**To:** design team
**Subject:** kick-off, corded robotic pool cleaner

We make pumps and fittings for private pools, with our own tool room and assembly lines. Our dealers want a corded robot that scrubs floor, walls and waterline and filters the water on board. Plan for 20,000 a year. It sells in the upper middle of the market: cost matters, but a leak costs us more. Processes and suppliers are open.

**It works with what we have**
- Our poolside supply: 24 V DC, 200 W at most.
- Our floating cable: 18 m long, 12 mm across, with two power cores of 2.5 mm² and two data cores.

**Cleaning**
- Pools to 2 m deep, travelling at 11 m/min or more, and steering itself.
- 18 m³/h of water with the filter loaded to 0.05 bar. Grains of 200 µm stay in.
- At least 4 litres of debris between emptyings.
- The owner can set by hand, without tools, how it drifts along the waterline.

**Handling**
- Packed, no more than 600 mm long, 550 wide and 330 high.
- No more than 14 kg without the cable.
- It is lifted out full of water, with 300 N on the handle, and drains within 20 s.
- The owner sees how full the filter is, and empties it from above without tools or turning the machine over.
- Worn scrubbing surfaces are changed without taking the drive apart.

**Safety and endurance**
- Electrical parts sealed to IP68; every sealed enclosure is tested at 0.5 bar.
- With the machine closed, a 6 mm rod (a small child's finger) can't reach the pump through the outlet.
- A scrubbing part may jam at full drive without breaking anything.
- Chlorinated water, and full sun on the pool edge.

---

## What the pool asks for

Three cases size the machine.

- **On a wall.** Grip must carry the weight left under water. The only force toward the wall is the pump's jet, so the machine has to be almost weightless when submerged.
- **On a step, half out of the water.** All 12.5 kg may rest on the brushes: 123 N at a friction of 0.5 is 61 N of pull.
- **Lifted out.** 300 N at the grip is the machine with some 18 litres still inside.

## Layout

Two pairs of brush rollers, 400 apart and 112 across, carry the machine. A sealed motor box lies across the middle with the pump upright in it. A filter basket stands on either side, and the outlet is on top.

| Choice | Taken | Rejected, and why |
|---|---|---|
| Roller drive | One gear motor and one toothed track a side | A motor per roller: 1.7 kg more motor less 0.3 kg of tracks makes 13.9 kg before the extra housings. A gear pair: at 209 mm centres and 15:18 the gears are 190 and 228 across, far larger than the brushes |
| Sealing | All motors and the board in one box | A pod per motor: three lids to seal, and wet wiring between them |
| Filter | Two baskets, lifted out from above | One basket at one end holds about 3.2 litres, short of 4. A tray underneath means turning the machine over |
| Hold on walls | Pump jet, floats and a hollow handle | Jet alone: the weight in water would be many times its grip |

Running the sides at different speeds steers it.

## Staying on the wall

The throat is 69 across, or 3,740 mm². At 18 m³/h the jet gives 1000 × 0.005² / 0.00374 = 6.7 N, which grips with 3.3 N. Two foam floats of 108 × 90 × 60 and the air in the handle should leave about 4 N of weight, an estimate still to be tested. So I aim at 20 m³/h: 8.3 N of jet and 4.1 N of grip. That margin is thin. At 18 m³/h, 4 N of grip takes 8 N of jet: the outlet above the impeller must narrow to less than 63 across, as 1000 × 0.005² / 8 = 0.00313 m². How much less, and at what loss of flow, has to be worked out. It must also stay narrow to the top: now it widens to 80, and a jet that spreads there pushes less.

20 m³/h at 0.05 bar is 28 W of water power. The pump motor gives 0.3 N m at 2,800 rpm, 88 W, so pump and passages together need 32% efficiency. The three-bladed impeller is 67 across and runs 1.2 to 1.4 clear of its duct. Ribs on the motor box centre the duct.

## Tracks and rollers

**Speed.** 43 rpm through 15 and 18 teeth gives 35.8 rpm at the brushes, or 12.6 m/min.

**Torque.** The step case needs 61 N × 0.056 m / 2 sides / 1.2 = 1.4 N m at each drive pulley. The gear motor is rated at 2.5. I take a jam as 6 N m, which pulls the track with 6 / 0.0239 = 251 N.

**Wrap.** Straight from roller to roller, the track would touch the drive pulley over 31°, little more than one tooth. Two guide wheels press it down on either side and raise that to 119°, five teeth. They run on eccentric bushes that also set the tension. An arch in the side cover, 0.6 over the cleats, keeps the track from jumping.

**Shaft.** If the pulley hung on the motor shaft, 251 N at 63 mm from the bearing would put over 300 MPa into 8 mm of steel and push the seals off centre. So the pulley runs on a stub of the side cover, right under the track, and the shaft gives torque only. On the shaft's flat alone, acetal would see 6,000 / (13.5 × 2.65² / 2) = 127 MPa in a jam. A steel hexagon, 13 across flats, spreads the torque over six faces.

**Axles.** Set down full, 300 N rests on two axles. Each is 10 mm stainless, held in the side covers, and bends at about 100 MPa. Two ribs in each cover run from axle socket to axle socket, one of them through the lower screw posts, because the covers must not spread and let the axle go.

**Brushes.** Each is a slit mat that buttons round its tube, so it changes with the roller in place.

## Keeping water out

Each motor is screwed to an aluminium housing whose neck passes through the box under an O-ring and a nut. It carries two lip seals, and leads the motor's heat into the water. The pump's pair has a grease chamber between them.

The box lid squeezes a 3.5 cord to 2.7, or 23%. At 0.5 bar it is pushed off with 308 × 80 × 0.05 = 1,230 N, or 77 N for each of 16 screws. The squeezed cord's own push comes on top, and has yet to be added.

## Baskets, lids and handle

Water rises through two slots in the base, lifts a soft flap and enters the basket. It leaves through 180 µm mesh. At 0.05 bar a mesh panel carries 295 N, so its ribs bear on the motor box, the shell and the base's guides. Fully blocked, it sees the pump's shut-off pressure, which must be measured and the ribs sized for it. Blue translucent lids show the dirt. A folding bail lifts each basket, and its hooks lock it when folded.

Upright, the handle would stand about 490 high, so it folds onto the bumper. Each pivot carries 150 N, which bends the knob's 12 mm sleeve at about 15 MPa. The knobs clamp in rails and shift 20 either way; set in opposite directions, they skew the handle by over 5° for the waterline.

## Pieces and processes

At 20,000 a year moulds pay for nearly everything. They ask for draft, even walls, mostly 2.5 to 3.5, and holes that face the mould's opening or a slide.

| Pieces | Material | Process |
|---|---|---|
| Chassis, base, slot caps, baskets, mesh panels, roller tubes, bail pins, tension bushes | ABS | Injection moulding |
| Shell, outlet duct, handle shells and trims, side covers, bails, pivot bezels | ASA, for the sun | Injection moulding |
| Bumper halves | PP | Injection moulding |
| Lids | PC | Injection moulding |
| Pulleys, guide wheels, roller bushes, spacers, knobs, rails, catches | Acetal, runs wet without grease | Injection moulding |
| Brushes, intake flaps | TPE | Injection moulding |
| Drain flaps; floats | EPDM; closed-cell foam | Moulding |
| Motor box, its lid, cable clips | PBT-GF30 | Injection moulding |
| Impeller | PA6-GF30 | Injection moulding |
| Seal housings | Aluminium 6061-T6 | Forged, turned, drilled, anodised |
| Axles | Stainless 316 | Sawn, turned |
| Drive hubs | Stainless | Sintered |
| Catch springs | Stainless 304 | Coiled |
| Mesh sheets | Polyester | Die-cut, welded in |
| Control board | FR4 | Etched, reflowed |

Bought: motors, bearings, seals, T10 tracks with aramid cords, plug and socket, screws.

## Cable and power

The cable passes a slit grommet and a ridged clamp, and ends in an IP68 plug on the box, so it changes with the box shut. Its data cores carry RS-485; whether the poolside supply understands that is a question for the buyer. The controller holds the motors to 7.5 A together. The cores then lose 1.9 V. For 24 V motors the supply would have to rise to 25.9 V, and the brief promises only 24. So the motors are wound for 22 V, as 22.1 reach them, and the supply gives 24 × 7.5 = 180 W.

## Assembly and service

1. Build and leak-test the motor unit; screw base and unit into the chassis.
2. Plug in and clamp the cable; fit bumper, pivots, drive pulleys, handle and shell.
3. Lay in the rollers, then tension bushes, tracks, guide wheels and side covers. Set the tension and tighten the upper cover screws.
4. Drop in the baskets.

Four screws free a side cover and open that side's drive.

## Check against the brief

| Target | Verdict |
|---|---|
| 600 × 550 × 330 | Met: about 518 × 488 × 288, handle folded |
| 14 kg | Met: 12.5 kg |
| 24 V, 200 W | Met: 180 W at the current limit, with motors wound for the 22 V that the cable leaves them |
| 11 m/min | Met at rated motor speed: 12.6 |
| Steers itself | To be tested; each side has its own drive, and the board an inertial sensor |
| 18 m³/h at 0.05 bar | To be tested |
| 200 µm | Missed while water bypasses the baskets; the mesh itself is 180 µm, to be tested |
| 4 litres | Met: about 6.4 in two baskets |
| Walls and waterline | Missed at 18 m³/h, where grip falls short of the weight; at 20 it barely matches, to be tested |
| Waterline setting | Set by two hand knobs; its effect to be tested |
| 300 N lift | To be tested; the pivot sleeves see about 15 MPa |
| Drains in 20 s | To be tested; four 40 × 24 openings alone would take about 9 s |
| Filter seen and emptied from above | Met: the lids show the dirt through 210 × 56 windows in the baskets' roofs; bails and catches work by hand |
| Brushes changed in place | Met: only ten studs hold each mat |
| IP68, 0.5 bar, 2 m deep | To be tested; 2 m of water is 0.2 bar. The handle's air chambers need the 0.5 bar test too |
| 6 mm rod | Met: outlet gaps are 5.2 at the top and at most 5.4 below |
| Jammed brush | To be tested, with 6 N m at a drive pulley |
| Chlorine and sun | To be tested; PP, PC, acetal and the chassis's ABS outside need UV-stabilised grades, and acetal and the 304 springs must prove their life in chlorine |
| Cost | Not costed; pieces, moulds and assembly must be priced before release |

Weak spots, all of them open:

- More foam would ease the weight but lift the lower roller off the wall. How much to add, and where, must follow from the weight and balance under water.
- Trapped air must be rocked out as the machine is lowered. The pockets that hold it need vents, or the buyer has to agree to the rocking.
- Gaps round the baskets let perhaps 8% of the flow bypass the filter. Grains pass with it, as they do through the 0.8 gaps round the drive pulleys' hubs and the holes under the bails' keepers. Every way past the mesh must be sealed or meshed; with what, and how much stiffer the baskets then are to lift, has to be worked out. Only the shell's two air holes can't be, as even a wet mesh would hold the air in and float the machine. In the crown they would draw in dirty water, so they open into the outlet, where they draw back filtered water.
- With a basket out the supply must be off, but an owner may forget. Bars 10 apart round the pump would stop an adult's finger but not a child's, so 32 of them stand at most 4.8 apart; the flow this costs has to be measured.

The model that follows has neither the narrower outlet nor the seals yet. It needs both before release.

design.py (build123d, millimetres) builds the pieces and their assembly, and ends with product, the parts list, where each made piece names the folder of its shop programs. Its other words: bodies: what moves as one, the first standing still; joins: how the copies of a body hold; joints: a tree, each at 0 in the pose drawn; after: joints that move first; holds_by: the pair that keeps a setting, or hand, or load; stops: copies that meet at the end of a range; couples: gears, screws, belts and cables; rolls: how it runs on the floor; springs: their two ends; cables: drawn only; order: each copy with the way it comes from, and how far; show: about six seconds of the product at work; comes_out: pulls right out; along: threaded on before the wire is fixed; limbs: a latch, tab or flap that bends as part of its piece; yearly: how many are made in a year; spec: the ratings, loads, sizes and flows of such a product; drives: what moves each axis. Part 1 of 3:

FILE: design.py
"""Corded pool-cleaning robot: two track-driven pairs of brushes, a sealed motor box with a pump, and two filter baskets.
x runs along the rollers, the front is at -y, the cable leaves at +x. Pieces of a side are drawn with their z along x."""
import math
from bisect import bisect_left
from functools import cache
from itertools import accumulate

from build123d import *


WALL, THICK = 2.5, 3  # covers; load-bearing mouldings
DRAFT, SHUT_OFF = 0.6, 4  # on walls; where the mould's halves shut on each other
COVE, ROOT = WALL / 2, 0.8  # radii of the inside corners between walls, and at the roots of ribs
SCREW, SCREW_PILOT, SCREW_CLEAR, SCREW_BOSS = 4.2, 3.4, 4.5, 9  # No. 8 thread-forming screws of the body
SMALL, SMALL_PILOT, SMALL_CLEAR, SMALL_BOSS = 3.5, 2.8, 3.8, 7.5
TINY, TINY_PILOT, TINY_BOSS = 2.9, 2.3, 6

# Rollers
ROLLER_LENGTH, WHEELBASE, BRUSH_D = 465, 400, 112
ROLLER_Y, ROLLER_Z = WHEELBASE / 2, BRUSH_D / 2
AXLE_D, AXLE_LENGTH, AXLE_CHAMFER, AXLE_BORE, AXLE_HUB = 10, 475, 0.8, 10.2, 16
TUBE_D, TUBE_FROM, TUBE_TO, FLANGE_D = 69, 6.5, 198, 76
TUBE_WEB, TUBE_SEAT, KEY_W, KEY_H = 181.5, 6, 3, 1
SPLINES, SPLINE_W, SPLINE_D = 6, 3, 21
BRUSH_BORE, BRUSH_SKIN, FIN_ROWS, FIN_ROOT, FIN_TIP = 67.5, 2.7, 12, 2.4, 1.5
SEAM_W, FIN_TURN, BRUSH_STUDS = 1.2, 3.6, [(s * 4.2, 30 + 37 * k) for s in (-1, 1) for k in range(5)]  # the mat's seam lies beside a fin
FIN_SLITS, SLIT_W = (42, 102, 161), 1.2
TAB_COUNT, TAB_PITCH, TAB_W, TAB_T, TAB_R, TAB_SKEW = 10, 18.5, 12.5, 1.9, 52, 36
BUSH_L = 20
HOOK_W, HOOK_Z, HOOK_HEAD, HOOK_BARB = 6, 17.5, 3, 0.5  # the bush's two hooks
SPACER_D, SPACER_W, WASHER_D, WASHER_T = 44, 4.4, 20, 1
PULLEY_FLANGE_D, PULLEY_HUB_END, PULLEY_WAIST, PULLEY_SPLINE_END = 62, 224, 208, TUBE_WEB + WALL + 0.5

# Track
PITCH, ROLLER_TEETH, DRIVE_TEETH = 10, 18, 15
TRACK_FROM, TRACK_W = 199.5, 29
TRACK_IN, TRACK_OUT, TOOTH_H, CLEAT_H = 1, 1.5, 2.5, 2.5  # band either side of the pitch line, teeth, cleats
TOOTH_ROOT, TOOTH_TIP, CLEAT_ROOT, CLEAT_TIP = 5.3, 3.5, 4, 2.6  # the teeth are T10, DIN 7721
DRIVE_Z, GUIDE_Y, GUIDE_Z, GUIDE_D = 117, 63, 107, 45
DRIVE_HUB_D, HEX_FLATS, HEX_PLAY, SHROUD_W, SHROUD_GAP = 21, 13, 0.3, 40, 0.6
STUB_D, STUB_PLAY, NECK_PLAY, NECK_GAP = 20, 0.25, 1.6, 1.2  # the drive pulley runs on a stub of the side cover, and free of the chassis
ECCENTRIC, JOURNAL_D, LEVER_L, LEVER_Z, TENSION_SET = 2.5, 24, 42, 196.5, -30  # each guide wheel runs on an eccentric bush
CROWN_R, CROWN_Z, CROWN_TEETH, CROWN_H = (9.5, 12), 193, 24, 0.9  # the face teeth that lock it
GUIDE_AT = (GUIDE_Y + ECCENTRIC * math.cos(math.radians(TENSION_SET)), GUIDE_Z + ECCENTRIC * math.sin(math.radians(TENSION_SET)))
ROLLER_R, DRIVE_R = (teeth * PITCH / (2 * math.pi) for teeth in (ROLLER_TEETH, DRIVE_TEETH))
TRACK_TO = TRACK_FROM + TRACK_W

# Side covers
COVER_FACE, COVER_RIM, COVER_EAVE, COVER_ROUND = 241, 233.5, 208, 6.5
COVER_END_R, COVER_LOW, COVER_FLAT, COVER_HUMP, HUMP_R, HUMP_BLEND = 38, 29, 96, 168, 122, 45
EAVE_END = 213
COVER_POSTS = [(s * y, z) for y, z in ((GUIDE_Y, GUIDE_Z), (104, 46)) for s in (-1, 1)]
POST_D, POST_BORE, POST_FOOT = 14, 8.6, 203
BUSH_FLOOR = POST_FOOT - WALL
SPINE_T, SPINE_H, SPINE_PITCH, SPINE_GUSSET = 1.8, 30, 9, (22, 8)
PULLEY_ROOM = 1.5  # between the cover's ribs and the pulleys' flanges

# Chassis rows: height, half width, half length
TUB = [(27, 187, 133), (100, 187.8, 135), (132, 188.1, 164), (256, 189.4, 165.4)]
TUB_CORNER, TUB_KNEE, TUB_ARCH, TUB_ARCH_Y, TUB_SILL, SILL_X, SILL_Y = 22, 2, 254, 163, 175, 156, 181
FLOOR, LEDGE_X = TUB[0][0], 148
BASE_SCREWS = [(sx * 168, sy * y) for sx in (-1, 1) for sy in (-1, 1) for y in (62, 112)]
COLUMNS, COLUMN_TOP = [(sx * 165, sy * 146) for sx in (-1, 1) for sy in (-1, 1)], 205
LUGS = [(sx * x, sy * 175) for sx in (-1, 1) for sy in (-1, 1) for x in (50, 140)]
RISER_X, RISER_Y = 118, (-128, -98.5)
DRAINS, DRAIN_W, DRAIN_L = (-105, -35, 35, 105), 40, 24
CHASSIS_GATE, RELIEF_D, RELIEF_H = (168, 0), 9, 0.8  # dimples in the base clear the gates of the chassis and the mesh panels
STUD_D, STUD_HEAD = 3.6, 4.6
FLOAT_WASHER, CATCH_WASHER, SEAL_WASHER = 1.2, 0.8, 1

# Shell
SHELL_TOP, SHELL_FOOT, SHELL_Y, CROWN_X, CROWN_DROP = 288, 187, 182, 147, 9
SHOULDER_W, SHOULDER_DROP, SHOULDER_IN = 52, 32, 28
ARCH_TOP, ARCH_Y = 246, 162
OUTLET_D, THROAT_D, THROAT_Z, DUCT_SCREW_R, DUCT_TURN, DUCT_FOOT = 80, 69, 254, 48, 45, 208
DUCT_D, AIR_HOLE, AIR_HOLE_D = THROAT_D + 6.4, (39.1, 10.5), 4  # the air holes rise through the funnel's wall into the outlet
GRILLE_RIBS, GRILLE_RINGS, GRILLE_HUB, GRILLE_H, RING_T, GUARD_BARS = 12, 3, 19, 6, 1.4, 32  # gaps of 5.4 or less stop a small child's finger
DIMPLE, DIMPLE_D = (156, 158), 9
GATE_PAD, GATE_PAD_D = (42.4, 0, 287.4), 4.4  # a flat for the sprue beside the outlet
FLOAT_X, FLOAT_SIZE, FLOAT_TOP, FLOAT_SEAT = 120, (108, 90, 60), 258, 245  # they leave the robot about 4 N of weight under water
SKIRT_T, SKIRT_GAP, SKIRT_LAP = 1.6, 0.1, 4  # the skirt wedges into the chassis's draft
PROP_X, PROP_FOOT = 60, 233  # ribs across the crown back both mesh panels

# Bumper
BUMPER_X, BUMPER_Y, BUMPER_CORNER, BUMPER_W = 223, 214, 76, 42  # its centre line and width
BUMPER_SEAM, BUMPER_UP, BUMPER_DOWN, BUMPER_ARCH, BUMPER_ARCH_Y = 178, 24, 15, 12, 160
SCALLOP_X, SCALLOP_DEPTH, APRON, APRON_Y = 70, 8, 9, 140
VENTS, VENT_D = [(83, 204), (203, 175), (229, 68)], 5
BUMPER_SCREWS = [(100, 214), (201, 192), (223, 95)]

# Handle: rows of inner edge x, y, outer edge x, y, half thickness, fullness of the outer side
PIVOT_Z, HANDLE_REST, HANDLE_DRAFT = 230, 1.41, 1.5
HANDLE = [(201, 3, 211.5, 3, 13, 3.2), (201, 22, 213.5, 19, 14.5, 3.2), (204, 42, 224, 36, 15, 3.2), (209, 62, 234, 57, 16.5, 3.4), (212, 84, 240, 82, 18.5, 3.7),
          (213, 126, 240, 134, 25, 4), (212, 158, 239, 186, 30.5, 4.2), (207, 178, 238, 232, 34, 4.2), (200, 189, 235, 257, 34.5, 3.9), (188, 195, 207, 261, 34.5, 3.5),
          (156, 200, 162, 260, 34, 3.3), (120, 203, 120, 256, 33, 3.2), (83, 204, 83, 250, 32.5, 3.2), (68, 205, 68, 246, 23.5, 3.2), (51, 206, 51, 241, 15, 3.2),
          (25, 206, 25, 241, 15, 3.2), (0, 206, 0, 241, 15, 3.2)]
EYE_D, EYE_FROM, EYE_TO, EYE_ROUND = 32, 199.5, 213, 2.2
TRIM_T, TRIM_GAP, TRIM_ROWS, TRIM_WRAP = 1.7, 0.2, (1.15, 11.8), 0.9
TRIM_PAD = ((68, 7.5), (220, 21))  # its window: place along the arm and radius at each end
TRIM_SCREWS, TRIM_BOSS, TRIM_SLANT = [(113, 203.5, 80), (186, 195, 70.5)], 14, 45  # mouth in the inner face, and how far off the trim lies
ROSE, DOWELS, EYE_WINDOW = (40, 26), [(62, 225), (226, 104)], (6.4, 8)
TRIM_TIP, TRIM_TIP_D = 60.4, 14  # a land blunts the window's narrow end, where the trim would run out to a feather edge
HANDLE_GATE = (195, 259.9, 1.7)  # on a flat under the trim
LIP_T, LIP_H, LIP_PLAY = 1.15, 2, 0.1  # the stepped joint of the two shells
KNOB_D, KNOB_FROM, KNOB_END, KNOB_RIBS, SLEEVE_D, INSERT_L = 22, EYE_TO + 0.9, 243, 10, 12, 12
PAD_X, BEZEL_SCREW_Y, BEZEL_H, BEZEL_T, BEZEL_SINK, SLOT_Y = 190, 44, 24, 4, 2, 24
RAIL_Y, RAIL_H, RAIL_FLOOR, SLOT_W = 31, 18, 192.5, 5.6
CAP_T, CAP_ROOM = 2, 3.8

# Baskets, drawn as the front one
BASKET_X, BASKET_BACK, BASKET_FRONT, POCKET_Y, STEP_Z = 131, -59, -153, -98, (100, 140)
ROOF_R, ROOF_Z, ROOF_WINDOW = 222.2, 57.4, (105, -84, -140)
SIDE_WINDOWS = [[(-77, 150), (-143, 150), (-143, 206), (-134, 215), (-77, 215)], [(-77, 48), (-90, 48), (-90, 106), (-133, 138), (-77, 138)]]
SIDE_MESH = [(-73, 44), (-94, 44), (-94, 104), (-147, 143), (-147, 208), (-136, 219), (-73, 219)]
FRONT_WINDOW, INTAKE, BASKET_GATE = (4, 118, 160, 200), (110, -104, -123), 203.5
FLAP_STUDS, FLAP_STUD_Z, FLAP_T = (-100, -50, 0, 50, 100), 149, 1.5
LID_X, LID_BACK, LID_FRONT, LID_PROUD, LID_HEM = 134, -56, -156, 1.5, 207
LID_ROUND, LID_MARK = 1.4, (55, -152.5)
CLIPS, CLIP_W, CLIP_Z, BACK_CLIPS, BACK_CLIP_Z, BARB = (-89, 0, 89), 13, (211, 216), (-45, 45), (269.4, 272), 0.7
BAIL_IN, BAIL_OUT, BAIL_BACK, BAIL_BAR, BAIL_FRONT = 135.5, 147, -99.5, -161, -176
BAIL_PIVOT, BAIL_PIN_D, TAB_X, TAB_RISE, TAB_CHEEK = (-106, 243), 6, 22, 5, 1.2
WELL_STEP, TROUGH_Z = -88, 221  # each arm lies in a closed trough, whose back wall stands 3 further back, so that it draws
KEEPER_W, KEEPER_DROP, HOOK_PLAY, BAIL_UP, BAIL_SWING = 4, (12.5, 15.5), 1.3, 120, 130  # the bails' hooks lock under keepers of the shell
BAIL_LAND, TAB_LAND = 192.5, 202  # flats blunt the lower front edges of the bar and the tab
BAIL_PROUD, BAIL_PIN_L, EAR_X, EAR_BORE = 1, 13.3, BAIL_IN + 1.8, 8.5
WELL_X, WELL_GAP, BAIL_BOSS, KEEPER_X = BAIL_OUT + 0.8, 0.25, EAR_X - 3.2, EAR_X + 2.3
WELL_BACK, WELL_FRONT = LID_BACK + 0.05 + WELL_GAP, LID_FRONT - WELL_GAP
RIB_X, RIB_BACK, RIB_FRONT, RIB_R, RIB_T, RIB_PLAY = 106, -68, -141, 3, 1.4, 0.1  # a rib of the lid shuts on the roof, closer than the mesh is wide
PANEL_Y, PANE_Z, PANE_X, PANE_BAR = -65.5, (46, 236), 116, 7
PANE_W = (2 * PANE_X - 2 * PANE_BAR) / 3
MULLION_X = (PANE_W + PANE_BAR) / 2
STRIP_W, STRIP_T, PANEL_GAP = 5, 3, 2  # a sponge strip round the panel's rim, squeezed by a third
TONGUES, TONGUE_W, PANEL_TILT = (-70, 70), 24, 8
PANEL_RIB, EDGE_RIB, CATCH_BOSS, CATCH_PLAY = 9.5, 6.2, 8, 0.4
CATCH_Z, CATCH_X, CATCH_H, CATCH_TRAVEL, CATCH_SCREW_X = 253, (70, 131), 12, 4, 100
SPRING_D, SPRING_WIRE, SPRING_FITTED, SPRING_FREE = 5, 0.5, 14, 19
MESH_T, MESH_LAP = 0.5, 4

# Motor unit
BOX_X, BOX_Y, BOX_WALL, BOX_FOOT, BOX_TOP = 153.5, 39.5, 3.5, 61, 148
TURRET_X, TURRET_TOP, RIM_X, RIM_Y, RIM_T = 59, 188, 166, 51.5, 4
BOX_SCREWS = [(sx * x, sy * y) for sx in (-1, 1) for sy in (-1, 1) for x, y in ((25, 46.5), (75, 46.5), (125, 46.5), (161, 25))]
FEET = [(sx * 174, sy * 30) for sx in (-1, 1) for sy in (-1, 1)]
CORD, GROOVE_W, GROOVE_H, GROOVE = 3.5, 4.4, 2.7, (154, 40, 11)
BOX_DOWELS, DOWEL_D, DOWEL_L = [(-162, 0), (162, 0)], 4, 12  # two dowels of the box pass through its lid into the chassis
SHRINK_ROOM, BOX_CLEAR = 1.2, 4.2  # each way in the slots of the far dowel and feet; the lid's holes are ISO 273 coarse
BUTTRESS_Y, BUTTRESS_TOP, PILOT_TOP = 55.6, 146, 215  # ribs that back the mesh panels; ribs that centre the duct
LID_Z = BOX_FOOT - GROOVE_H - BOX_WALL
SHAFT_D, SHAFT_FLAT, PILOT_D, SEAL_D, SEAL_W, SEAL_BOSS = 8, 7, 18, 22, 7, 41  # 608 bearings, 8 x 22 x 7 seals
# Each motor is screwed to a seal housing, whose neck passes through the box and gives its heat to the water. Heights count from the motor's face.
HOUSING_W, HOUSING_R, HOUSING_T, HOUSING_L, MOTOR_PCD = 54, 8, 5, 25.8, 48
NECK_D, NECK_PITCH, BOSS_END, NECK_CORD, NECK_WASHER, NECK_NUT = 32, 1.5, 15, 2, 2, 5
SEATS = [3.5 + (SEAL_W + 0.5) * k for k in range(3)]  # the bearing or a seal, a seal or the grease chamber, the outer seal
SLINGER_D, SLINGER_T = 26, 2
GEAR_FACE, GEAR_SIZE, GEAR_L, CAN_D, CAN_L, SHAFT_END, HUB_FROM, HUB_D = 143.5, 52, 38, 45, 66, 183.5, 170, 15
PUMP_D, PUMP_L, PUMP_FACE = 63, 92, TURRET_TOP - BOX_WALL - HOUSING_T
IMPELLER_D, IMPELLER_Z, IMPELLER_H, BLADES, BLADE_SWEEP, BLADE_T = 67, 212, 22, 3, 96, 2.4
CABLE_D, CABLE_Z, SOCKET_D, PLUG_D, PLUG_END, GROMMET_HOLE = 12, 164, 21, 28, 62, 30
CLAMP_X, CLAMP_Y, CLAMP_W, CLAMP_T, CLAMP_H, CLAMP_BITE = 138, 19, 16, 4, 10, 0.9
ELECTRODES, TAG_L, TAG_T = [(-80, -27), (-80, 27)], 12, 0.5
BOARD_AT, BOARD_SIZE, BOARD_T = (68, 0, 66), (150, 62), 1.6
PLUGS = {"supply": (-34, 25, 3.96, 4), "left": (-34, -25, 3.96, 2), "right": (-47, 25, 3.96, 2), "pump": (-47, -25, 3.96, 3), "water": (-70, 0, 2.5, 2)}  # first pin, pitch, poles
PLUG_HEIGHTS = {3.96: 16.5, 2.5: 9.8}  # JST VH and XH with their plugs in, by pitch
BOARD_HOLES = [(x, s * 26) for x in (-70, -10, 70) for s in (-1, 1)]
PROBE_AT, PROBE_PITCH, PROBE_GAP = (57.75, -26), 3.5, 0.5  # the two leak probes on the board, and how far they end above the floor

X, Y, Z = (1, 0, 0), (0, 1, 0), (0, 0, 1)
FAR = 400


def slope(degrees=DRAFT):
    return math.tan(math.radians(degrees))


def turned(profile, at=(0, 0, 0), along=Z):
    """A round body from its (radius, height) corners."""
    face = Face(Wire.make_polygon([(r, 0, h) for r, h in profile]))
    return Plane(at, z_dir=along) * Solid.revolve(face, 360, Axis.Z)


def rod(d, start, end, at=(0, 0, 0), along=Z, draft=0):
    """A pin, boss or hole that is d across at start and narrows by the draft toward end."""
    return turned([(0, start), (d / 2, start), (d / 2 - abs(end - start) * slope(draft), end), (0, end)], at, along)


def brick(x0, x1, y0, y1, z0, z1):
    return Solid.make_box(abs(x1 - x0), abs(y1 - y0), abs(z1 - z0), Plane((min(x0, x1), min(y0, y1), min(z0, z1))))


def raised(face, start, end, draft=DRAFT, plane=Plane.XY):
    """A flat outline drawn from start to end along the plane's normal, narrowing by the draft."""
    face, way = face if face.normal_at().Z > 0 else -face, (0, 0, abs(end - start))
    body = Solid.extrude_taper(face, way, draft) if draft else Solid.extrude(face, way)
    return plane * (Pos(0, 0, start) * (body if end > start else body.mirror(Plane.XY)))


def outline(points, r=0):
    face = Face(Wire.make_polygon([(*p, 0) for p in points]))
    return face.fillet_2d(r, face.vertices()) if r else face


def pad(x0, x1, y0, y1, start, end, r=0, draft=DRAFT, plane=Plane.XY):
    """A block with round corners that has these sizes at start and narrows toward end."""
    return raised(outline([(x0, y0), (x1, y0), (x1, y1), (x0, y1)], r), start, end, draft, plane)


def across(points, x0, x1, r=0, draft=0):
    """A (y, z) outline drawn along x."""
    return raised(outline(points, r), x0, x1, draft, Plane.YZ)


def barrel(r, z):
    """A long cylinder along x."""
    return Solid.make_cylinder(r, 2 * FAR, Plane((-FAR, 0, z), x_dir=(0, 0, -1), z_dir=X))


def vault(half, foot, top):
    """The barrel through (-half, foot), (0, top) and (half, foot)."""
    r = (half**2 + (top - foot) ** 2) / (2 * (top - foot))
    return barrel(r, top - r)


def level(shape, *heights):
    """The edges that lie flat at those heights."""
    return shape.edges().filter_by(lambda e: any(all(abs(e.position_at(t).Z - z) < 0.005 for t in (0, 0.4, 1)) for z in heights))


def both_ends(*shapes):
    return [*shapes, *(s.rotate(Axis.Z, 180) for s in shapes)]


def around(shape, count, start=0):
    return [shape.rotate(Axis.Z, start + 360 * k / count) for k in range(count)]


def four(points):
    return [(sx * x, sy * y) for x, y in points for sx in (-1, 1) for sy in (-1, 1)]


def ease(t):
    """From 1 at t = 0 smoothly down to 0 at t = 1 and beyond."""
    return (1 + math.cos(math.pi * min(abs(t), 1))) / 2


def point(place, *at):
    return tuple(round(v, 3) for v in (place * Pos(*at)).position) if at else point(place, 0, 0, 0)


FRONT = Plane.XZ  # its normal points to -y
DUCT_EARS = [Rot(0, 0, DUCT_TURN + turn) for turn in (0, 180)]


# ---------------------------------------------------------------- shell, lids and bails


@cache
def dome(depth):
    """The body under the shell's surface, or under one that lies depth inside it."""
    rows = [(CROWN_X * k / 7, SHELL_TOP - CROWN_DROP * (k / 7) ** 2, SHELL_Y, math.atan(2 * CROWN_DROP * k / 7 / CROWN_X)) for k in range(8)]
    fall = 2 * CROWN_DROP * SHOULDER_W / CROWN_X
    for turn in (18, 33, 46, 58, 69, 79, 88):
        s, c = math.sin(math.radians(turn)), math.cos(math.radians(turn))
        rows.append((CROWN_X + SHOULDER_W * s, SHELL_TOP - CROWN_DROP - fall * s - SHOULDER_DROP * (1 - c), SHELL_Y - SHOULDER_IN * (1 - c), math.atan2(fall * c + SHOULDER_DROP * s, SHOULDER_W * c)))
    sections, low = [], SHELL_FOOT - 20
    for side, (x, top, half, lean) in [(-1, row) for row in rows[:0:-1]] + [(1, row) for row in rows]:
        r = (half**2 + (top - SHELL_FOOT) ** 2) / (2 * (top - SHELL_FOOT))
        centre, r, x = top - r, r - depth * math.cos(lean), side * (x - depth * math.sin(lean))
        turns = [math.acos((low - centre) / r) * k / 4 for k in range(-4, 5)]
        points = [Vector(x, r * math.sin(a), centre + r * math.cos(a)) for a in turns]
        ways = [Vector(0, math.cos(a), -math.sin(a)) * r * turns[5] for a in (turns[0], turns[-1])]
        sections.append(Wire([Edge.make_spline(points, ways, parameters=list(range(9)), scale=False), Edge.make_line(points[-1], points[0])]))
    return Solid.make_loft(sections)


def lofted(shape):
    """Its lofted faces, the largest first."""
    return shape.faces().filter_by(GeomType.BSPLINE).sort_by(SortBy.AREA, reverse=True)


def skirted(depth):
    """The room under the dome on both sides of the skirt, rounded at the skirt's root."""
    with BuildPart() as room:
        add(dome(depth))
        add(shell_skirt(), mode=Mode.SUBTRACT)
        middle, eaves = lofted(room)[1:3]
        fillet(middle.edges() + eaves.inner_wires()[0].edges(), ROOT)
    return room.part


@cache
def shell_body(depth, under=dome):
    """The shell's outer body with the bails' recesses and troughs and the outlet's funnel, or one that lies depth inside it."""
    recess = pad(-WELL_X - depth, WELL_X + depth, BAIL_FRONT - 2.4 - depth, BAIL_BAR + 15 + depth, 240, 180) - under(depth + THICK)
    if not depth:
        recess = recess.fillet(ROOT, lofted(recess)[0].edges().sort_by(Axis.Y)[:-1])
    x = WELL_X + depth + (SHELL_TOP - 240) * slope()
    trough = pad(-x, x, LID_FRONT, WELL_STEP + 0.4 + depth, SHELL_TOP, TROUGH_Z - depth)
    trough = trough.fillet(COVE + depth, trough.edges() - level(trough, SHELL_TOP))
    funnel = [(THROAT_D / 2, THROAT_Z - 9), (THROAT_D / 2 + 0.3, THROAT_Z + 6), (OUTLET_D / 2 - 2.5, SHELL_TOP - 8), (OUTLET_D / 2 + 2.5, SHELL_TOP + 6)]
    with BuildPart() as body:
        add(under(depth))
        add([*both_ends(trough), turned([(0, THROAT_Z - 9 - depth), *((r + depth, z - depth * (z < THROAT_Z)) for r, z in funnel), (0, SHELL_TOP + 6)])], mode=Mode.SUBTRACT)
        if depth:
            fillet(body.edges(Select.NEW), ROOT)
        add(both_ends(recess), mode=Mode.SUBTRACT)
    return body.part


def under_shell():
    """All that lies below the shell's rim and arches."""
    return brick(-FAR, FAR, -FAR, FAR, 0, SHELL_FOOT) + vault(ARCH_Y, SHELL_FOOT, ARCH_TOP).cut(brick(-175, 175, -FAR, FAR, -FAR, FAR))


def keeper():
    """The post that stands in a trough under the bail's pivot, with the ledge that its hook goes under."""
    (y, z), (top, foot) = BAIL_PIVOT, KEEPER_DROP
    post = outline([(WELL_X + 1, z - top), (BAIL_IN + 0.3, z - top), (BAIL_IN + 0.3, z - foot), (KEEPER_X + 0.1, z - foot), (KEEPER_X + 0.2, TROUGH_Z - 1), (WELL_X + 1, TROUGH_Z - 1)])
    return raised(post, -y - KEEPER_W, -y + KEEPER_W, 0, FRONT) & pad(0, FAR, y - KEEPER_W / 2, y + KEEPER_W / 2, TROUGH_Z - 1, z)


def under_keeper():
    """The way through the trough's floor to the keeper's ledge."""
    y, z = BAIL_PIVOT
    x0, x1, w = BAIL_IN - 0.8, KEEPER_X + 0.9, KEEPER_W / 2 + 1
    return pad(x0, x1, y - w, y + w, TROUGH_Z - 2 * WALL, z - KEEPER_DROP[1], draft=SHUT_OFF)


def well():
    """The opening for a basket. It follows the lid's skirts, and below them the basket's sides, so that the pump draws from the floor and not from above."""
    def prism(back, front):
        return raised(outline([(back, WELL_BACK), (front, WELL_FRONT), (-front, WELL_FRONT), (-back, WELL_BACK)]), 195, 300, 0)

    lid = prism(LID_X - 0.2 + WELL_GAP, LID_X + 0.3 + WELL_GAP) - Pos(0, 0, -1) * under_lid()
    return lid + prism(*(basket_side(y) + WELL_GAP for y in (WELL_BACK, WELL_FRONT)))


@cache
def shell_skirt():
    """The rim that reaches into the chassis all round, so that the pump draws through the baskets and not through the joint"""
    foot, inside = TUB_SILL - SKIRT_LAP, THICK + SKIRT_GAP
    x, y, r = tub_x(foot) - inside, TUB[2][2] + (foot - TUB[2][0]) * slope() - inside, TUB_CORNER - inside
    with BuildPart() as skirt:
        add(pad(-x, x, -y, y, foot, SHELL_TOP, r, -DRAFT))
        add(pad(SKIRT_T - x, x - SKIRT_T, SKIRT_T - y, y - SKIRT_T, foot, SHELL_TOP, r - SKIRT_T), mode=Mode.SUBTRACT)
        add(pad(SKIRT_T - x - 1.2, x - SKIRT_T + 1.2, -95, 95, foot, SHELL_TOP, 2), mode=Mode.SUBTRACT)  # keeps it thin at the top of the arches
        add(Pos(0, 0, -SKIRT_LAP) * above_tub(), mode=Mode.INTERSECT)
    return skirt.part


@cache
def make_shell():
    skirt = shell_skirt()
    bosses = [(at, COLUMN_TOP, COLUMN_TOP + 12) for at in COLUMNS] + [(point(at, DUCT_SCREW_R, 0, 0)[:2], THROAT_Z, THROAT_Z + 28) for at in DUCT_EARS]
    bosses += [((s * FLOAT_X, 0), FLOAT_SEAT, 278.5) for s in (-1, 1)]
    with BuildPart() as room:
        add(shell_body(WALL, skirted))
        add([Pos(s * FLOAT_X, 0) * rib for s in (-1, 1) for rib in (pad(-32, 32, -1, 1, 290, FLOAT_TOP), pad(-1, 1, -36, 36, 290, FLOAT_TOP))], mode=Mode.SUBTRACT)
        fillet(room.edges(Select.NEW).filter_by(lambda e: e.center().Z > FLOAT_TOP + 15), ROOT)
        add([pad(s * PROP_X - 1.15, s * PROP_X + 1.15, WELL_BACK - 0.4, 0.4 - WELL_BACK, SHELL_TOP, PROP_FOOT, draft=0.5) for s in (-1, 1)], mode=Mode.SUBTRACT)
        fillet(room.edges(Select.NEW), ROOT)
        add([rod(SCREW_BOSS - 0.6, foot, top + 14, (*at, 0), draft=-DRAFT) for at, foot, top in bosses], mode=Mode.SUBTRACT)
    with BuildPart() as shell:
        add(shell_body(0))
        add([room.part, rod(OUTLET_D + 4, 200, THROAT_Z)], mode=Mode.SUBTRACT)
        add(under_shell() - skirt, mode=Mode.SUBTRACT)
        add(both_ends(well()), mode=Mode.SUBTRACT)
        add(both_ends(*mirrored([keeper()])) + [rod(GATE_PAD_D, 0, -1, GATE_PAD)])
        add(both_ends(*mirrored([under_keeper()]), rod(AIR_HOLE_D, THROAT_Z + 10, SHELL_TOP - 3, (*AIR_HOLE, 0))), mode=Mode.SUBTRACT)
        add([rod(SCREW_PILOT, foot - 1, top, (*at, 0)) for at, foot, top in bosses], mode=Mode.SUBTRACT)
        seams = both_ends(brick(BAIL_OUT + 2.2, BAIL_OUT + 3.2, -FAR, FAR, SHELL_FOOT + 2, FAR))
        add(Compound(seams + [rod(DIMPLE_D, 200, 240, (*at, 0)) for at in four([DIMPLE])]) - dome(0.4), mode=Mode.SUBTRACT)  # shoulder seams and finger marks
    return shell.part


def lid_body(depth, sharp=False):
    """The lid's outer body, or one that lies depth inside it."""
    plan = pad(depth - LID_X - 0.3, LID_X + 0.3 - depth, LID_FRONT + depth, LID_BACK + 0.6 - depth, LID_HEM - 3, 300, 0 if sharp else 3.5 - depth, draft=0.5)
    return dome(depth - LID_PROUD) & plan


def under_lid():
    """All that lies below the edge of the lid's skirts."""
    return across([(-FAR, 0), (FAR, 0), (FAR, 266.5), (-70, 266.5), (-90, 258), (-110, 247.5), (-130, 232), (-148, 216), (-150, LID_HEM), (-FAR, LID_HEM)], -FAR, FAR)


def lid_windows():
    """The clips' windows in the front and in the back skirt."""
    return ([brick(x - CLIP_W / 2 - 0.3, x + CLIP_W / 2 + 0.3, -FAR, LID_FRONT + 4, CLIP_Z[0] - 0.05, CLIP_Z[1] + 0.05) for x in CLIPS],
            [brick(x - CLIP_W / 2 - 0.3, x + CLIP_W / 2 + 0.3, LID_BACK - 4, FAR, BACK_CLIP_Z[0] - 0.05, BACK_CLIP_Z[1] + 0.05) for x in BACK_CLIPS])


def lid_rib():
    """The rib under the lid that stands on the basket's roof. It runs round the roof's window and the lid's air holes."""
    def flank(off, draft):
        leans = [off + (SHELL_TOP - ROOF_Z - math.sqrt(ROOF_R**2 - y**2)) * slope(draft) for y in (RIB_FRONT, RIB_BACK)]
        half = [(RIB_X + lean, y + out * lean) for y, out, lean in zip((RIB_FRONT, RIB_BACK), (-1, 1), leans)]
        return raised(outline(half + [(-x, y) for x, y in half[::-1]], RIB_R + off), SHELL_TOP, LID_HEM, draft)

    return flank(RIB_T, 0.5) - flank(0, -0.5) - barrel(ROOF_R + RIB_PLAY, ROOF_Z)


@cache
def make_lid():
    with BuildPart() as room:
        add(lid_body(WALL, sharp=True))
        fillet(room.edges() - level(room, LID_HEM - 3), ROOT)
        add(lid_rib(), mode=Mode.SUBTRACT)
        fillet(room.edges(Select.NEW), ROOT)
    with BuildPart() as lid:
        add(lid_body(0))
        fillet(lid.faces().filter_by(GeomType.BSPLINE).sort_by(SortBy.AREA)[-1].edges(), LID_ROUND)
        add(Compound(mirrored([rod(4, 200, 240, (*LID_MARK, 0))])) - dome(0.4 - LID_PROUD), mode=Mode.SUBTRACT)
        add(under_lid(), mode=Mode.SUBTRACT)
        add(room.part, mode=Mode.SUBTRACT)
        add(sum(lid_windows(), []), mode=Mode.SUBTRACT)
        add([rod(3, 270, 290, (s * 11, -71, 0)) for s in (-1, 1)], mode=Mode.SUBTRACT)  # air escapes here
    return lid.part


@cache
def bail_body(depth):
    """The body under the bail's top with its raised finger tab, or one that lies depth inside it."""
    return dome(depth or -BAIL_PROUD) + (dome(depth - TAB_RISE) & pad(depth - TAB_X, TAB_X - depth, -200, BAIL_BAR - 0.8 - depth, 180, 240, draft=1))


def hook_slot(side):
    """The curved slot that takes the keeper, with a flared mouth. It lies right under the pivot, so a pull on the basket can't turn the bail."""
    y, z = BAIL_PIVOT
    inner, outer, end = KEEPER_DROP[0] - HOOK_PLAY, math.hypot(KEEPER_DROP[1], KEEPER_W / 2) + HOOK_PLAY, -KEEPER_W / 2 - HOOK_PLAY
    with BuildSketch() as slot_face:
        Circle(outer)
        add(outline([(0, -outer), (12, -outer - 2), (12, -5), (0, -5)]))
        Circle(inner, mode=Mode.SUBTRACT)
        add(outline([(end, -5), (end, -20), (12, -20), (12, -5)]), mode=Mode.INTERSECT)
    return raised(Pos(y, z) * slot_face.sketch.face(), side * 133, side * FAR, 0, Plane.YZ)


def bail_ear():
    y, z = BAIL_PIVOT
    side = [(y - 16.5, z + 10), (y - 16, z - 8), (y - 9, z - 18.8), (y - 1, z - 20.8), (y + 5.8, z - 20.2), (BAIL_BACK - 0.1, z + 20)]
    return across(side, 130, 145, 1) & pad(BAIL_IN + 0.2, BAIL_IN + 3.4, -FAR, 0, z + 20, z - 21) & dome(WALL / 2)


def bail_bores():
    return [rod(EAR_BORE, 133, FAR, (0, *BAIL_PIVOT), (s, 0, 0)) for s in (-1, 1)] + [hook_slot(s) for s in (-1, 1)]


@cache
def make_bail():
    half = [(BAIL_IN, BAIL_BAR), (BAIL_IN, BAIL_BACK), (BAIL_OUT, BAIL_BACK), (BAIL_OUT, BAIL_FRONT)]
    with BuildPart() as bail:
        add(bail_body(0))
        add(mirrored([dome(-TAB_RISE - TAB_CHEEK) & pad(TAB_X - WALL - 0.5, TAB_X, -200, BAIL_BAR - 0.8, 180, 240, draft=1)]))
        add(raised(outline(half + [(-x, y) for x, y in half[::-1]]), 185, 300, 0), mode=Mode.INTERSECT)
        add(bail_body(WALL), mode=Mode.SUBTRACT)
        add(across([(BAIL_FRONT - 1, 191), (BAIL_FRONT, 191), (BAIL_FRONT + 0.3, 211), (BAIL_FRONT - 1, 211)], -FAR, FAR), mode=Mode.SUBTRACT)  # the front edge's draft
        add([brick(-FAR, FAR, -FAR, 0, 0, BAIL_LAND), pad(WALL + 1 - TAB_X, TAB_X - WALL - 1, -FAR, BAIL_FRONT + 3, BAIL_LAND, TAB_LAND, draft=1)], mode=Mode.SUBTRACT)
        add([bail_ear(), bail_ear().mirror(Plane.YZ)])
        add(bail_bores(), mode=Mode.SUBTRACT)
    return bail.part


@cache
def make_bail_pin():
    with BuildPart() as pin:
        add(turned([(1.35, -1.8), (5, -1.8), (5, 0), (BAIL_PIN_D / 2, 0), (BAIL_PIN_D / 2, BAIL_PIN_L - 1), (BAIL_PIN_D / 2 - 0.6, BAIL_PIN_L), (1.2, BAIL_PIN_L)]))
    return pin.part


# ---------------------------------------------------------------- bumper


def oval_point(inner, outer, height, over, up, draft):
    half = (outer - inner).length / 2 - abs(height * up) * slope(draft)
    return (inner + outer) / 2 + (outer - inner).normalized() * half * over + Vector(0, 0, height * up)


def oval_half(inner, outer, height, full_in, full_out, z=0, count=12, draft=0):
    """Points of half a full oval that stands on the line from inner to outer. Fullness 2 is an ellipse, 5 nearly square."""
    inner, outer, points = Vector(*inner, z), Vector(*outer, z), []
    for k in range(count + 1):
        turn = math.pi * k / count
        c, s = -math.cos(turn), math.sin(turn) * (0 < k < count)
        full = full_out if c > 0 else full_in
        reach = (abs(c) ** full + s**full) ** (-1 / full)
        points.append(oval_point(inner, outer, height, c * reach, s * reach, draft))
    return points


def arch_section(points, below=0, lean=0.06):
    """The closed section through those points; it leaves the parting with draft, and runs on below it."""
    up, over = math.copysign(1, points[1].Z - points[0].Z), (points[-1] - points[0]).normalized()
    step = [(points[1] - points[0]).length, (points[-1] - points[-2]).length]
    ways = [(Vector(0, 0, up) + over * lean) * step[0], (Vector(0, 0, -up) + over * lean) * step[1]]
    drop = Vector(0, 0, -up * below)
    feet = [points[-1], points[-1] + drop + over * lean * below, points[0] + drop - over * lean * below, points[0]] if below else [points[-1], points[0]]
    return Wire([Edge.make_spline(points, ways, parameters=list(range(len(points))), scale=False), *(Edge.make_line(a, b) for a, b in zip(feet, feet[1:]))])


def seam_height(y):
    return BUMPER_SEAM + BUMPER_ARCH * ease(y / BUMPER_ARCH_Y)


@cache
def below_seam():
    """All that lies under the joint of the bumper's halves."""
    ys = [BUMPER_ARCH_Y * k / 8 for k in range(-8, 9)]
    curve = Edge.make_spline([(y, seam_height(y), 0) for y in ys], [X, X])
    rest = Wire.make_polygon([(ys[-1], BUMPER_SEAM), (FAR, BUMPER_SEAM), (FAR, 0), (-FAR, 0), (-FAR, BUMPER_SEAM), (ys[0], BUMPER_SEAM)], close=False)
    return raised(Face(Wire([curve, *rest.edges()])), -FAR, FAR, 0, Plane.YZ)


@cache
def bumper_body(side, depth):
    """A quarter of the ring above (side 1) or below (side -1) the joint, or one that lies depth inside it; it runs a little past the joint."""
    cx, cy = BUMPER_X - BUMPER_CORNER, BUMPER_Y - BUMPER_CORNER
    stations = [((cx * k / 10, BUMPER_Y), 90) for k in range(10)]
    stations += [((cx + BUMPER_CORNER * math.cos(math.radians(a)), cy + BUMPER_CORNER * math.sin(math.radians(a))), a) for a in range(90, 0, -15)]
    stations += [((BUMPER_X, cy * k / 9), 0) for k in range(9, -1, -1)]
    sections = []
    for (x, y), heading in stations:
        way, scallop, apron = Vector(1, 0).rotate(Axis.Z, heading), ease(x / (1.3 * SCALLOP_X)), ease(max(y - 50, 0) / (APRON_Y - 50))
        inner = Vector(x, y) - way * (BUMPER_W / 2 + APRON * apron - SCALLOP_DEPTH * scallop - depth)
        outer = Vector(x, y) + way * (BUMPER_W / 2 - depth)
        height = BUMPER_UP - 2.5 * scallop - 2 * apron if side > 0 else BUMPER_DOWN
        points = oval_half((inner.X, inner.Y), (outer.X, outer.Y), side * (height - depth), 2.5 - 0.3 * apron, 2.2 + 1.2 * apron * (side > 0), seam_height(y) - side * (0.5 + depth / 2))
        sections.append(arch_section([p + Vector(0, 0, side * (0.5 + depth / 2) * abs(p.Z - points[0].Z) / (height - depth)) for p in points]))
    return Solid.make_loft(sections)


@cache
def make_bumper_top():
    with BuildPart() as room:
        add(bumper_body(1, WALL))
        add([rod(SMALL_BOSS, seam_height(y) - 6, 220, (x, y, 0), draft=-DRAFT) for x, y in BUMPER_SCREWS], mode=Mode.SUBTRACT)
    with BuildPart() as top:
        add(bumper_body(1, 0))
        add(below_seam(), mode=Mode.SUBTRACT)
        add(room.part, mode=Mode.SUBTRACT)
        add([rod(SMALL_PILOT, 170, seam_height(y) + BUMPER_UP - 6, (x, y, 0)) for x, y in BUMPER_SCREWS] + [rod(VENT_D, 185, 230, (*at, 0)) for at in VENTS], mode=Mode.SUBTRACT)
        mirror(about=Plane.YZ)
        mirror(about=Plane.XZ)
    return top.part


def bumper_wells(grow, places=BUMPER_SCREWS):
    """The screw wells of the lower half, or bodies that are grow larger."""
    return [rod(SMALL_BOSS + 0.7 + 2 * grow, 150, seam_height(y) - THICK + 2 * grow, (x, y, 0), draft=DRAFT) for x, y in places]


@cache
def make_bumper_bottom():
    lugs = [(x, y) for x, y in LUGS if x > 0 and y > 0]
    with BuildPart() as room:
        add(bumper_body(-1, WALL))
        add(bumper_wells(2.2), mode=Mode.SUBTRACT)
    with BuildPart() as bottom:
        add(bumper_body(-1, 0))
        add([pad(x - 11, x + 11, y - 5, y + 32, BUMPER_SEAM + 0.8, TUB_SILL, 3) for x, y in lugs])
        add(below_seam(), mode=Mode.INTERSECT)
        add(room.part, mode=Mode.SUBTRACT)
        add(bumper_wells(0) + [rod(SMALL_CLEAR, 150, 200, (*at, 0)) for at in BUMPER_SCREWS], mode=Mode.SUBTRACT)
        add([rod(SCREW_CLEAR, 170, 180, (*at, 0)) for at in lugs] + [rod(VENT_D, 150, 172, (135, BUMPER_Y, 0))], mode=Mode.SUBTRACT)  # with a drain
        mirror(about=Plane.YZ)
        mirror(about=Plane.XZ)
    return bottom.part


# ---------------------------------------------------------------- handle


def handle_row(at):
    """The handle's row at a place along it: the given rows are the poles of a smooth curve."""
    k = min(int(at), len(HANDLE) - 2)
    beyond = [[2 * a - b for a, b in zip(*pair)] for pair in (HANDLE[:2], HANDLE[:-3:-1])]
    t, poles = at - k, [beyond[0], *HANDLE, beyond[1]][k:k + 4]
    weights = ((1 - t) ** 3, 3 * t**3 - 6 * t * t + 4, 1 + 3 * t + 3 * t * t - 3 * t**3, t**3)
    return [sum(w * v for w, v in zip(weights, column)) / 6 for column in zip(*poles)]


def handle_places(first, last, count):
    """Evenly spaced places along the handle."""
    fine = [first + (last - first) * k / 4000 for k in range(4001)]
    rows = [handle_row(at) for at in fine]
    runs = list(accumulate((math.dist(a[:2], b[:2]) + math.dist(a[2:4], b[2:4]) for a, b in zip(rows, rows[1:])), initial=0))
    return [fine[min(bisect_left(runs, runs[-1] * k / (count - 1)), 4000)] for k in range(count)]


def handle_station(at, depth):
    """Inner edge, outer edge, half thickness and fullness of the section there, depth inside the handle's surface."""
    row, a, b = handle_row(at), handle_row(max(at - 0.2, 0)), handle_row(min(at + 0.2, len(HANDLE) - 1))
    inner, outer = Vector(*row[:2]), Vector(*row[2:4])
    over, runs = (outer - inner).normalized(), [Vector(b[i] - a[i], b[i + 1] - a[i + 1]) for i in (0, 2)]
    square = [abs(over.cross(run.normalized()).Z) for run in runs]
    rise = math.hypot(1, 2 * (b[4] - a[4]) / (runs[0] + runs[1]).length)
    return tuple(inner + over * depth / square[0])[:2], tuple(outer - over * depth / square[1])[:2], row[4] - depth * rise, row[5]


@cache
def handle_body(depth):
    """The upper +x quarter of the handle, or of a body that lies depth inside it."""
    sections = []
    for at in handle_places(0, len(HANDLE) - 1, 45):
        inner, outer, half, full = handle_station(at, depth)
        sections.append(arch_section(oval_half(inner, outer, half, 4, full, count=14, draft=HANDLE_DRAFT), 1 + depth, slope(HANDLE_DRAFT)))
    with BuildPart() as eye:
        add(rod(EYE_D - 2 * depth, 190, 220, along=X).rotate(Axis.X, 180))
        add(pad(EYE_FROM + depth, EYE_TO - depth, -30, 30, -1.5 - depth, 20), mode=Mode.INTERSECT)
        if depth < EYE_ROUND:
            fillet(eye.edges().filter_by(GeomType.ELLIPSE), EYE_ROUND - depth)
    return Solid.make_loft(sections) + eye.part


def slanted(mouth):
    """A frame at a trim screw's mouth, with its x along the screw."""
    return Pos(*mouth) * Rot(0, 0, TRIM_SLANT)


def trim_window(grow):
    """The drop-shaped window in the trim, drawn the way the trim goes on."""
    (y0, r0), (y1, r1) = ((y, r + grow) for y, r in TRIM_PAD)
    s = (r1 - r0) / (y1 - y0)
    (a, b), (c, d) = (((y - r * s, -r * math.sqrt(1 - s * s)), (y - r * s, r * math.sqrt(1 - s * s))) for y, r in ((y0, r0), (y1, r1)))
    edge = Wire([Edge.make_three_point_arc(b, (y0 - r0, 0), a), Edge.make_line(a, c), Edge.make_three_point_arc(c, (y1 + r1, 0), d), Edge.make_line(d, b)])
    way = Vector(1, slope(TRIM_SLANT), 0)
    return Solid.extrude(Pos(Vector(240, 0, 0) - way * 10) * (Plane.YZ * Face(edge)), way * 20)


def mirrored(shapes):
    return [*shapes, *(s.mirror(Plane.YZ) for s in shapes)]


def handle_bores():
    """The pivot's bore, which flares so that the handle can be set 6 degrees askew, the window in the eye, and the ways of the trims' screws."""
    r, waist = SLEEVE_D / 2 + 0.05, EYE_FROM + WALL + 1
    bores = [turned([(0, 188), (r, 190), (r, waist), (r + (220 - waist) * slope(7), 220), (0, 222)], along=X), turned([(0, -8), (9, -8), (9, -2.2), (5.5, 3), (0, 3)], (*TRIM_SCREWS[0][:2], 0), Y)]
    middle, (w, h) = (EYE_FROM + EYE_TO) / 2, EYE_WINDOW
    bores.append(pad(middle - w / 2, middle + w / 2, -EYE_D / 2 - 1, 4 - EYE_D / 2, -1, h / 2, draft=SHUT_OFF))
    for x, y, reach in TRIM_SCREWS:
        seat = reach - TRIM_BOSS
        bores.append(slanted((x, y)) * turned([(0, -12), (3.4, -12), (3.4, seat - 5), (1.6, seat - 5), (1.6, seat + 1), (3.5, seat + 1), (3.5, reach + 8), (0, reach + 8)], along=X))
    return bores


@cache
def handle_room(depth):
    """The inside of a handle shell less its ribs, which also shut the eye and the screws' ways off from the air that floats it."""
    ribs = [pad(190, 225, EYE_D / 2 + 3, EYE_D / 2 + 5.2, 20, -8)]
    for x, y, reach in TRIM_SCREWS:
        ribs += [slanted((x, y)) * pad(-14, reach + 14, s * 9 - 1.15, s * 9 + 1.15, 36, -8) for s in (-1, 1)]
        ribs.append(slanted((x, y)) * pad(reach - TRIM_BOSS - 2.36, reach - TRIM_BOSS + 0.36, -9, 9, 34.4, -8))
    with BuildPart() as room:
        add(handle_body(depth))
        add(ribs + [rod(7.4, 30, -8, (*at, 0), draft=DRAFT) for at in DOWELS], mode=Mode.SUBTRACT)
        flanks = [face for chamber in room.solids().sort_by(SortBy.VOLUME)[-5:] for face in chamber.faces().filter_by(GeomType.PLANE) if face.center().X > 1]
        fillet([e for face in flanks for e in face.edges() if e.center().Z > -depth], ROOT)
    return room.part


def handle_step(play, low, high):
    """The air chambers between those heights, widened into the walls and ribs round them: the lip of one arm, or with play the rebate of the other."""
    wet = [brick(190, 225, -FAR, EYE_D / 2 + 4.1 - play, -FAR, FAR)]
    wet += [slanted((x, y)) * brick(-14, reach + 14, play - 9, 9 - play, -FAR, FAR) for x, y, reach in TRIM_SCREWS]
    return (handle_body(WALL - LIP_T - play) & brick(LIP_PLAY - play, FAR, -FAR, FAR, low, high)).cut(*wet)

@cache
def make_handle_shell():
    x, y, _ = TRIM_SCREWS[0]
    with BuildPart() as rose:
        with BuildSketch(Plane.XZ.offset(-y - 4)):
            Ellipse(ROSE[0] / 2 + 2, ROSE[1] / 2 + 2)
        with BuildSketch(Plane.XZ.offset(2 - y).rotated((-HANDLE_DRAFT, 0, 0))):
            Ellipse(ROSE[0] / 2 - 4, ROSE[1] / 2 - 3)
        loft()
    edge = [Vector(row[2] + TRIM_T, row[3], -1) for row in HANDLE[2:9]]
    cheek = Face(Wire([Edge.make_spline(edge), *Wire.make_polygon([edge[-1], (222, edge[-1].Y, -1), (222, edge[0].Y, -1), edge[0]], close=False).edges()]))
    with BuildPart() as shell:
        add(handle_body(0))
        add([Pos(x, 0, 0) * rose.part, Solid.extrude(cheek, (-1.4, 0, 30)) & trim_window(-0.3)])
        add([brick(-FAR, FAR, -FAR, FAR, -FAR, 0), pad(0, FAR, HANDLE_GATE[1], FAR, 0, 30, draft=-1)], mode=Mode.SUBTRACT)
        add(handle_room(WALL), mode=Mode.SUBTRACT)
        for bore in handle_bores():
            add(bore, mode=Mode.SUBTRACT)
        mirror(about=Plane.YZ)
        add((handle_step(0, -LIP_H, 0) - handle_room(WALL)).solids())
        add(handle_step(LIP_PLAY, -1, LIP_H + 0.03).mirror(Plane.YZ).solids(), mode=Mode.SUBTRACT)
        add([rod(4.2, -LIP_H, -LIP_H - 4, (*at, 0), draft=1) for at in DOWELS])  # dowels and sockets lead the lips in
        add([rod(2.4, -LIP_H - 4, 15, (*at, 0), draft=DRAFT) for at in DOWELS], mode=Mode.SUBTRACT)
        add([rod(4.3, LIP_H, 16, (-x, y, 0), draft=DRAFT) for x, y in DOWELS], mode=Mode.SUBTRACT)
    return shell.part


def trim_curve(at, depth, wrap=TRIM_WRAP, count=14):
    """Points round the handle's outer side, from its underside to its top."""
    inner, outer, half, full = handle_station(at, depth)
    widest = math.atan2(wrap, (1 - wrap**full) ** (1 / full))
    points = []
    for k in range(count + 1):
        turn = widest * (2 * k / count - 1)
        reach = (math.cos(turn) ** full + abs(math.sin(turn)) ** full) ** (-1 / full)
        points.append(oval_point(Vector(*inner), Vector(*outer), half, math.cos(turn) * reach, math.sin(turn) * reach, HANDLE_DRAFT))
    return points


def trim_spline(points):
    return Edge.make_spline(points, parameters=list(range(len(points))))


@cache
def trim_skin():
    sections = []
    for at in handle_places(*TRIM_ROWS, 37):
        inside, outside = trim_curve(at, -TRIM_GAP), trim_curve(at, -TRIM_GAP - TRIM_T)
        sections.append(Wire([trim_spline(inside), Edge.make_line(inside[-1], outside[-1]), trim_spline(outside[::-1]), Edge.make_line(outside[0], inside[0])]))
    return Solid.make_loft(sections)


@cache
def behind_trim():
    """The room from the middle of the trim's wall to the middle of the handle."""
    sections = []
    for at in handle_places(*TRIM_ROWS, 37):
        points, middle = trim_curve(at, -TRIM_GAP - TRIM_T / 2), sum((Vector(*p) for p in handle_station(at, 0)[:2]), Vector()) / 2
        sections.append(Wire([trim_spline(points), Edge.make_line(points[-1], middle), Edge.make_line(middle, points[0])]))
    return Solid.make_loft(sections)


@cache
def make_handle_trim():
    """Drawn with its screws along x."""
    turn = Rot(0, 0, -TRIM_SLANT)
    with BuildPart() as trim:
        add(turn * trim_skin())
        add(turn * trim_window(0), mode=Mode.SUBTRACT)
        add(turn * rod(TRIM_TIP_D, 225, 245, (0, TRIM_TIP, 0), X), mode=Mode.SUBTRACT)
        for x, y, reach in TRIM_SCREWS:
            add(turn * (slanted((x, y)) * rod(TINY_BOSS, reach - TRIM_BOSS, reach + 8, along=X, draft=-DRAFT) & behind_trim()))
            add(turn * slanted((x, y)) * rod(TINY_PILOT, reach - TRIM_BOSS, reach - 1.5, along=X), mode=Mode.SUBTRACT)
    return trim.part


@cache
def make_pivot_knob():
    start, r = KNOB_FROM, KNOB_D / 2 - 0.8
    with BuildPart() as knob:
        add([rod(2 * r, start, KNOB_END, draft=DRAFT), rod(SLEEVE_D, start, RAIL_FLOOR, draft=0.55)])
        chamfer(knob.edges().group_by(Axis.Z)[-1], 1.5)
        add(around(rod(3.6, start, KNOB_END - 2, (KNOB_D / 2 - 1.8, 0, 0), draft=DRAFT), KNOB_RIBS))
        add(turned([(SLEEVE_D / 2, start), (r - 1.6, start), (r - 1.9, KNOB_END - THICK), (SLEEVE_D / 2 + 0.3, KNOB_END - THICK)]), mode=Mode.SUBTRACT)
        add([rod(6, RAIL_FLOOR, RAIL_FLOOR + INSERT_L), rod(5, RAIL_FLOOR + INSERT_L, KNOB_END - WALL, draft=0.55)], mode=Mode.SUBTRACT)  # the moulded-in insert, and its pin
        add(rod(5, KNOB_END, KNOB_END - 0.6, draft=45), mode=Mode.SUBTRACT)
    return knob.part


def slot(half, height, start, end, draft=DRAFT):
    return pad(-half, half, -height / 2, height / 2, start, end, height / 2 - 0.05, draft)


@cache
def make_pivot_rail():
    with BuildPart() as rail:
        add(slot(RAIL_Y, RAIL_H, PAD_X, RAIL_FLOOR + 2))
        add([slot(RAIL_Y - 2.7, SLEEVE_D + 0.5, RAIL_FLOOR + 2, RAIL_FLOOR), slot(SLOT_Y, SLOT_W, PAD_X, RAIL_FLOOR, 0)], mode=Mode.SUBTRACT)
    return rail.part


def bezel_reliefs():
    """Notches in the bezel's back, which clear the rail's gate either way round"""
    return both_ends(pad(-3, 3, RAIL_H / 2 - 1, RAIL_H / 2 + 1.1, PAD_X, PAD_X + 2.4, draft=10))


@cache
def make_pivot_bezel():
    with BuildPart() as bezel:
        add(slot(BEZEL_SCREW_Y + 10, BEZEL_H, PAD_X, PAD_X + BEZEL_T, 3))
        add([slot(RAIL_Y + 0.2, RAIL_H + 0.4, PAD_X + BEZEL_T, PAD_X), *bezel_reliefs()], mode=Mode.SUBTRACT)
        with Locations(*[(s * BEZEL_SCREW_Y, 0, PAD_X + BEZEL_T) for s in (-1, 1)]):
            CounterBoreHole(SCREW_CLEAR / 2, 4.6, BEZEL_SINK)
    return bezel.part


@cache
def make_slot_cap():
    """It shuts the pivot's slot from inside, and keeps the bolt in it"""
    with BuildPart() as cap:
        add([slot(BEZEL_SCREW_Y + 8, RAIL_H + 2, 0, CAP_T), slot(RAIL_Y + 1.5, RAIL_H, 0, CAP_ROOM + CAP_T, 1)])
        add(slot(RAIL_Y + 1.5 - CAP_T, RAIL_H - 2 * CAP_T, 0, CAP_ROOM, 1), mode=Mode.SUBTRACT)
        with Locations(*[(s * BEZEL_SCREW_Y, 0, CAP_T) for s in (-1, 1)]):
            Hole(SCREW_CLEAR / 2)
    return cap.part


# ---------------------------------------------------------------- side covers


@cache
def cover_outline():
    with BuildSketch() as side:
        with Locations((0, COVER_HUMP - HUMP_R)):
            Circle(HUMP_R)
        split(bisect_by=Plane.XZ.offset(-ROLLER_Z), keep=Keep.BOTTOM)
        with Locations((0, COVER_LOW)):
            Rectangle(WHEELBASE, COVER_FLAT - COVER_LOW, align=(Align.CENTER, Align.MIN))
        with Locations((-ROLLER_Y, COVER_FLAT - COVER_END_R), (ROLLER_Y, COVER_FLAT - COVER_END_R)):
            Circle(COVER_END_R)
        corners = [v for v in side.vertices() if 60 < abs(v.X) < ROLLER_Y - 1 and min(abs(v.Y - COVER_FLAT), abs(v.Y - COVER_LOW)) < 0.01]
        fillet([v for v in corners if v.Y > ROLLER_Z], HUMP_BLEND)
        fillet([v for v in side.vertices() if 150 < abs(v.X) < ROLLER_Y - 1 and abs(v.Y - COVER_LOW) < 0.01], 20)
    return side.sketch.face()


@cache
def cover_body(depth):
    """The side cover as a full pan, or one that lies depth inside it."""
    edge = cover_outline().outer_wire()
    with BuildPart() as pan:
        add(raised(Face(edge.offset_2d(-depth) if depth else edge), COVER_EAVE - 1 - depth, COVER_FACE - depth, 1))
        fillet(pan.edges().group_by(Axis.Z)[-1], COVER_ROUND - depth)
    return pan.part


@cache
def inside_rim():
    """All that lies inboard of the cover's rim and of its wide eave."""
    with BuildPart() as room:
        add(brick(-FAR, FAR, -FAR, FAR, 0, COVER_RIM))
        with BuildSketch(Plane.XZ.offset(-ROLLER_Z - 10)):
            Polygon((-EAVE_END, COVER_EAVE), (EAVE_END, COVER_EAVE), (EAVE_END + 5, COVER_RIM + 5), (-EAVE_END - 5, COVER_RIM + 5), align=None)
        extrude(amount=-200, mode=Mode.SUBTRACT)
    return room.part


def cover_posts(grow):
    """The wells of the cover's screws, or bodies that are grow larger."""
    return [rod(POST_BORE + 0.7 + 2 * grow, COVER_FACE + 1, POST_FOOT + WALL - grow, (*at, 0), draft=0.5) for at in COVER_POSTS]


def cable_notch():
    return raised(outline([(-7, CABLE_Z - 7), (7, CABLE_Z - 7), (7, CABLE_Z + 20), (-7, CABLE_Z + 20)], 6.9), COVER_FACE + 1, COVER_EAVE - 2, 0)


def track_shroud():
    """The arch just over the cleats that keeps the track from jumping the drive pulley's teeth"""
    r, root, tip = DRIVE_R + TRACK_OUT + CLEAT_H + SHROUD_GAP, COVER_FACE - 1, TRACK_FROM + 6
    lean = (root - tip) * slope()
    arch = turned([(r, root), (r + 2.3, root), (r + 2.3 - lean, tip), (r + lean, tip)], (0, DRIVE_Z, 0))
    return arch & pad(-SHROUD_W / 2, SHROUD_W / 2, DRIVE_Z, DRIVE_Z + 2 * r, root, tip - 1)


def cover_spine(height):
    """A rib from socket to socket: deep inside the track's loop, low behind the pulleys' flanges, with a gusset in each drum"""
    root, low, tip = COVER_FACE - 1, ROLLER_LENGTH / 2 + PULLEY_ROOM, COVER_FACE - THICK - SPINE_H
    step, (run, rise) = ROLLER_Y - PULLEY_FLANGE_D / 2 - PULLEY_ROOM, SPINE_GUSSET
    half = [(ROLLER_Y, root), (ROLLER_Y, low - rise), (ROLLER_Y - run, low), (step, low), (step - (low - tip), tip)]
    side = raised(outline(half + [(-y, x) for y, x in reversed(half)]), -FAR, FAR, 0, FRONT)
    return side & pad(-FAR, FAR, height - SPINE_T / 2, height + SPINE_T / 2, root, tip - 1, draft=0.5)
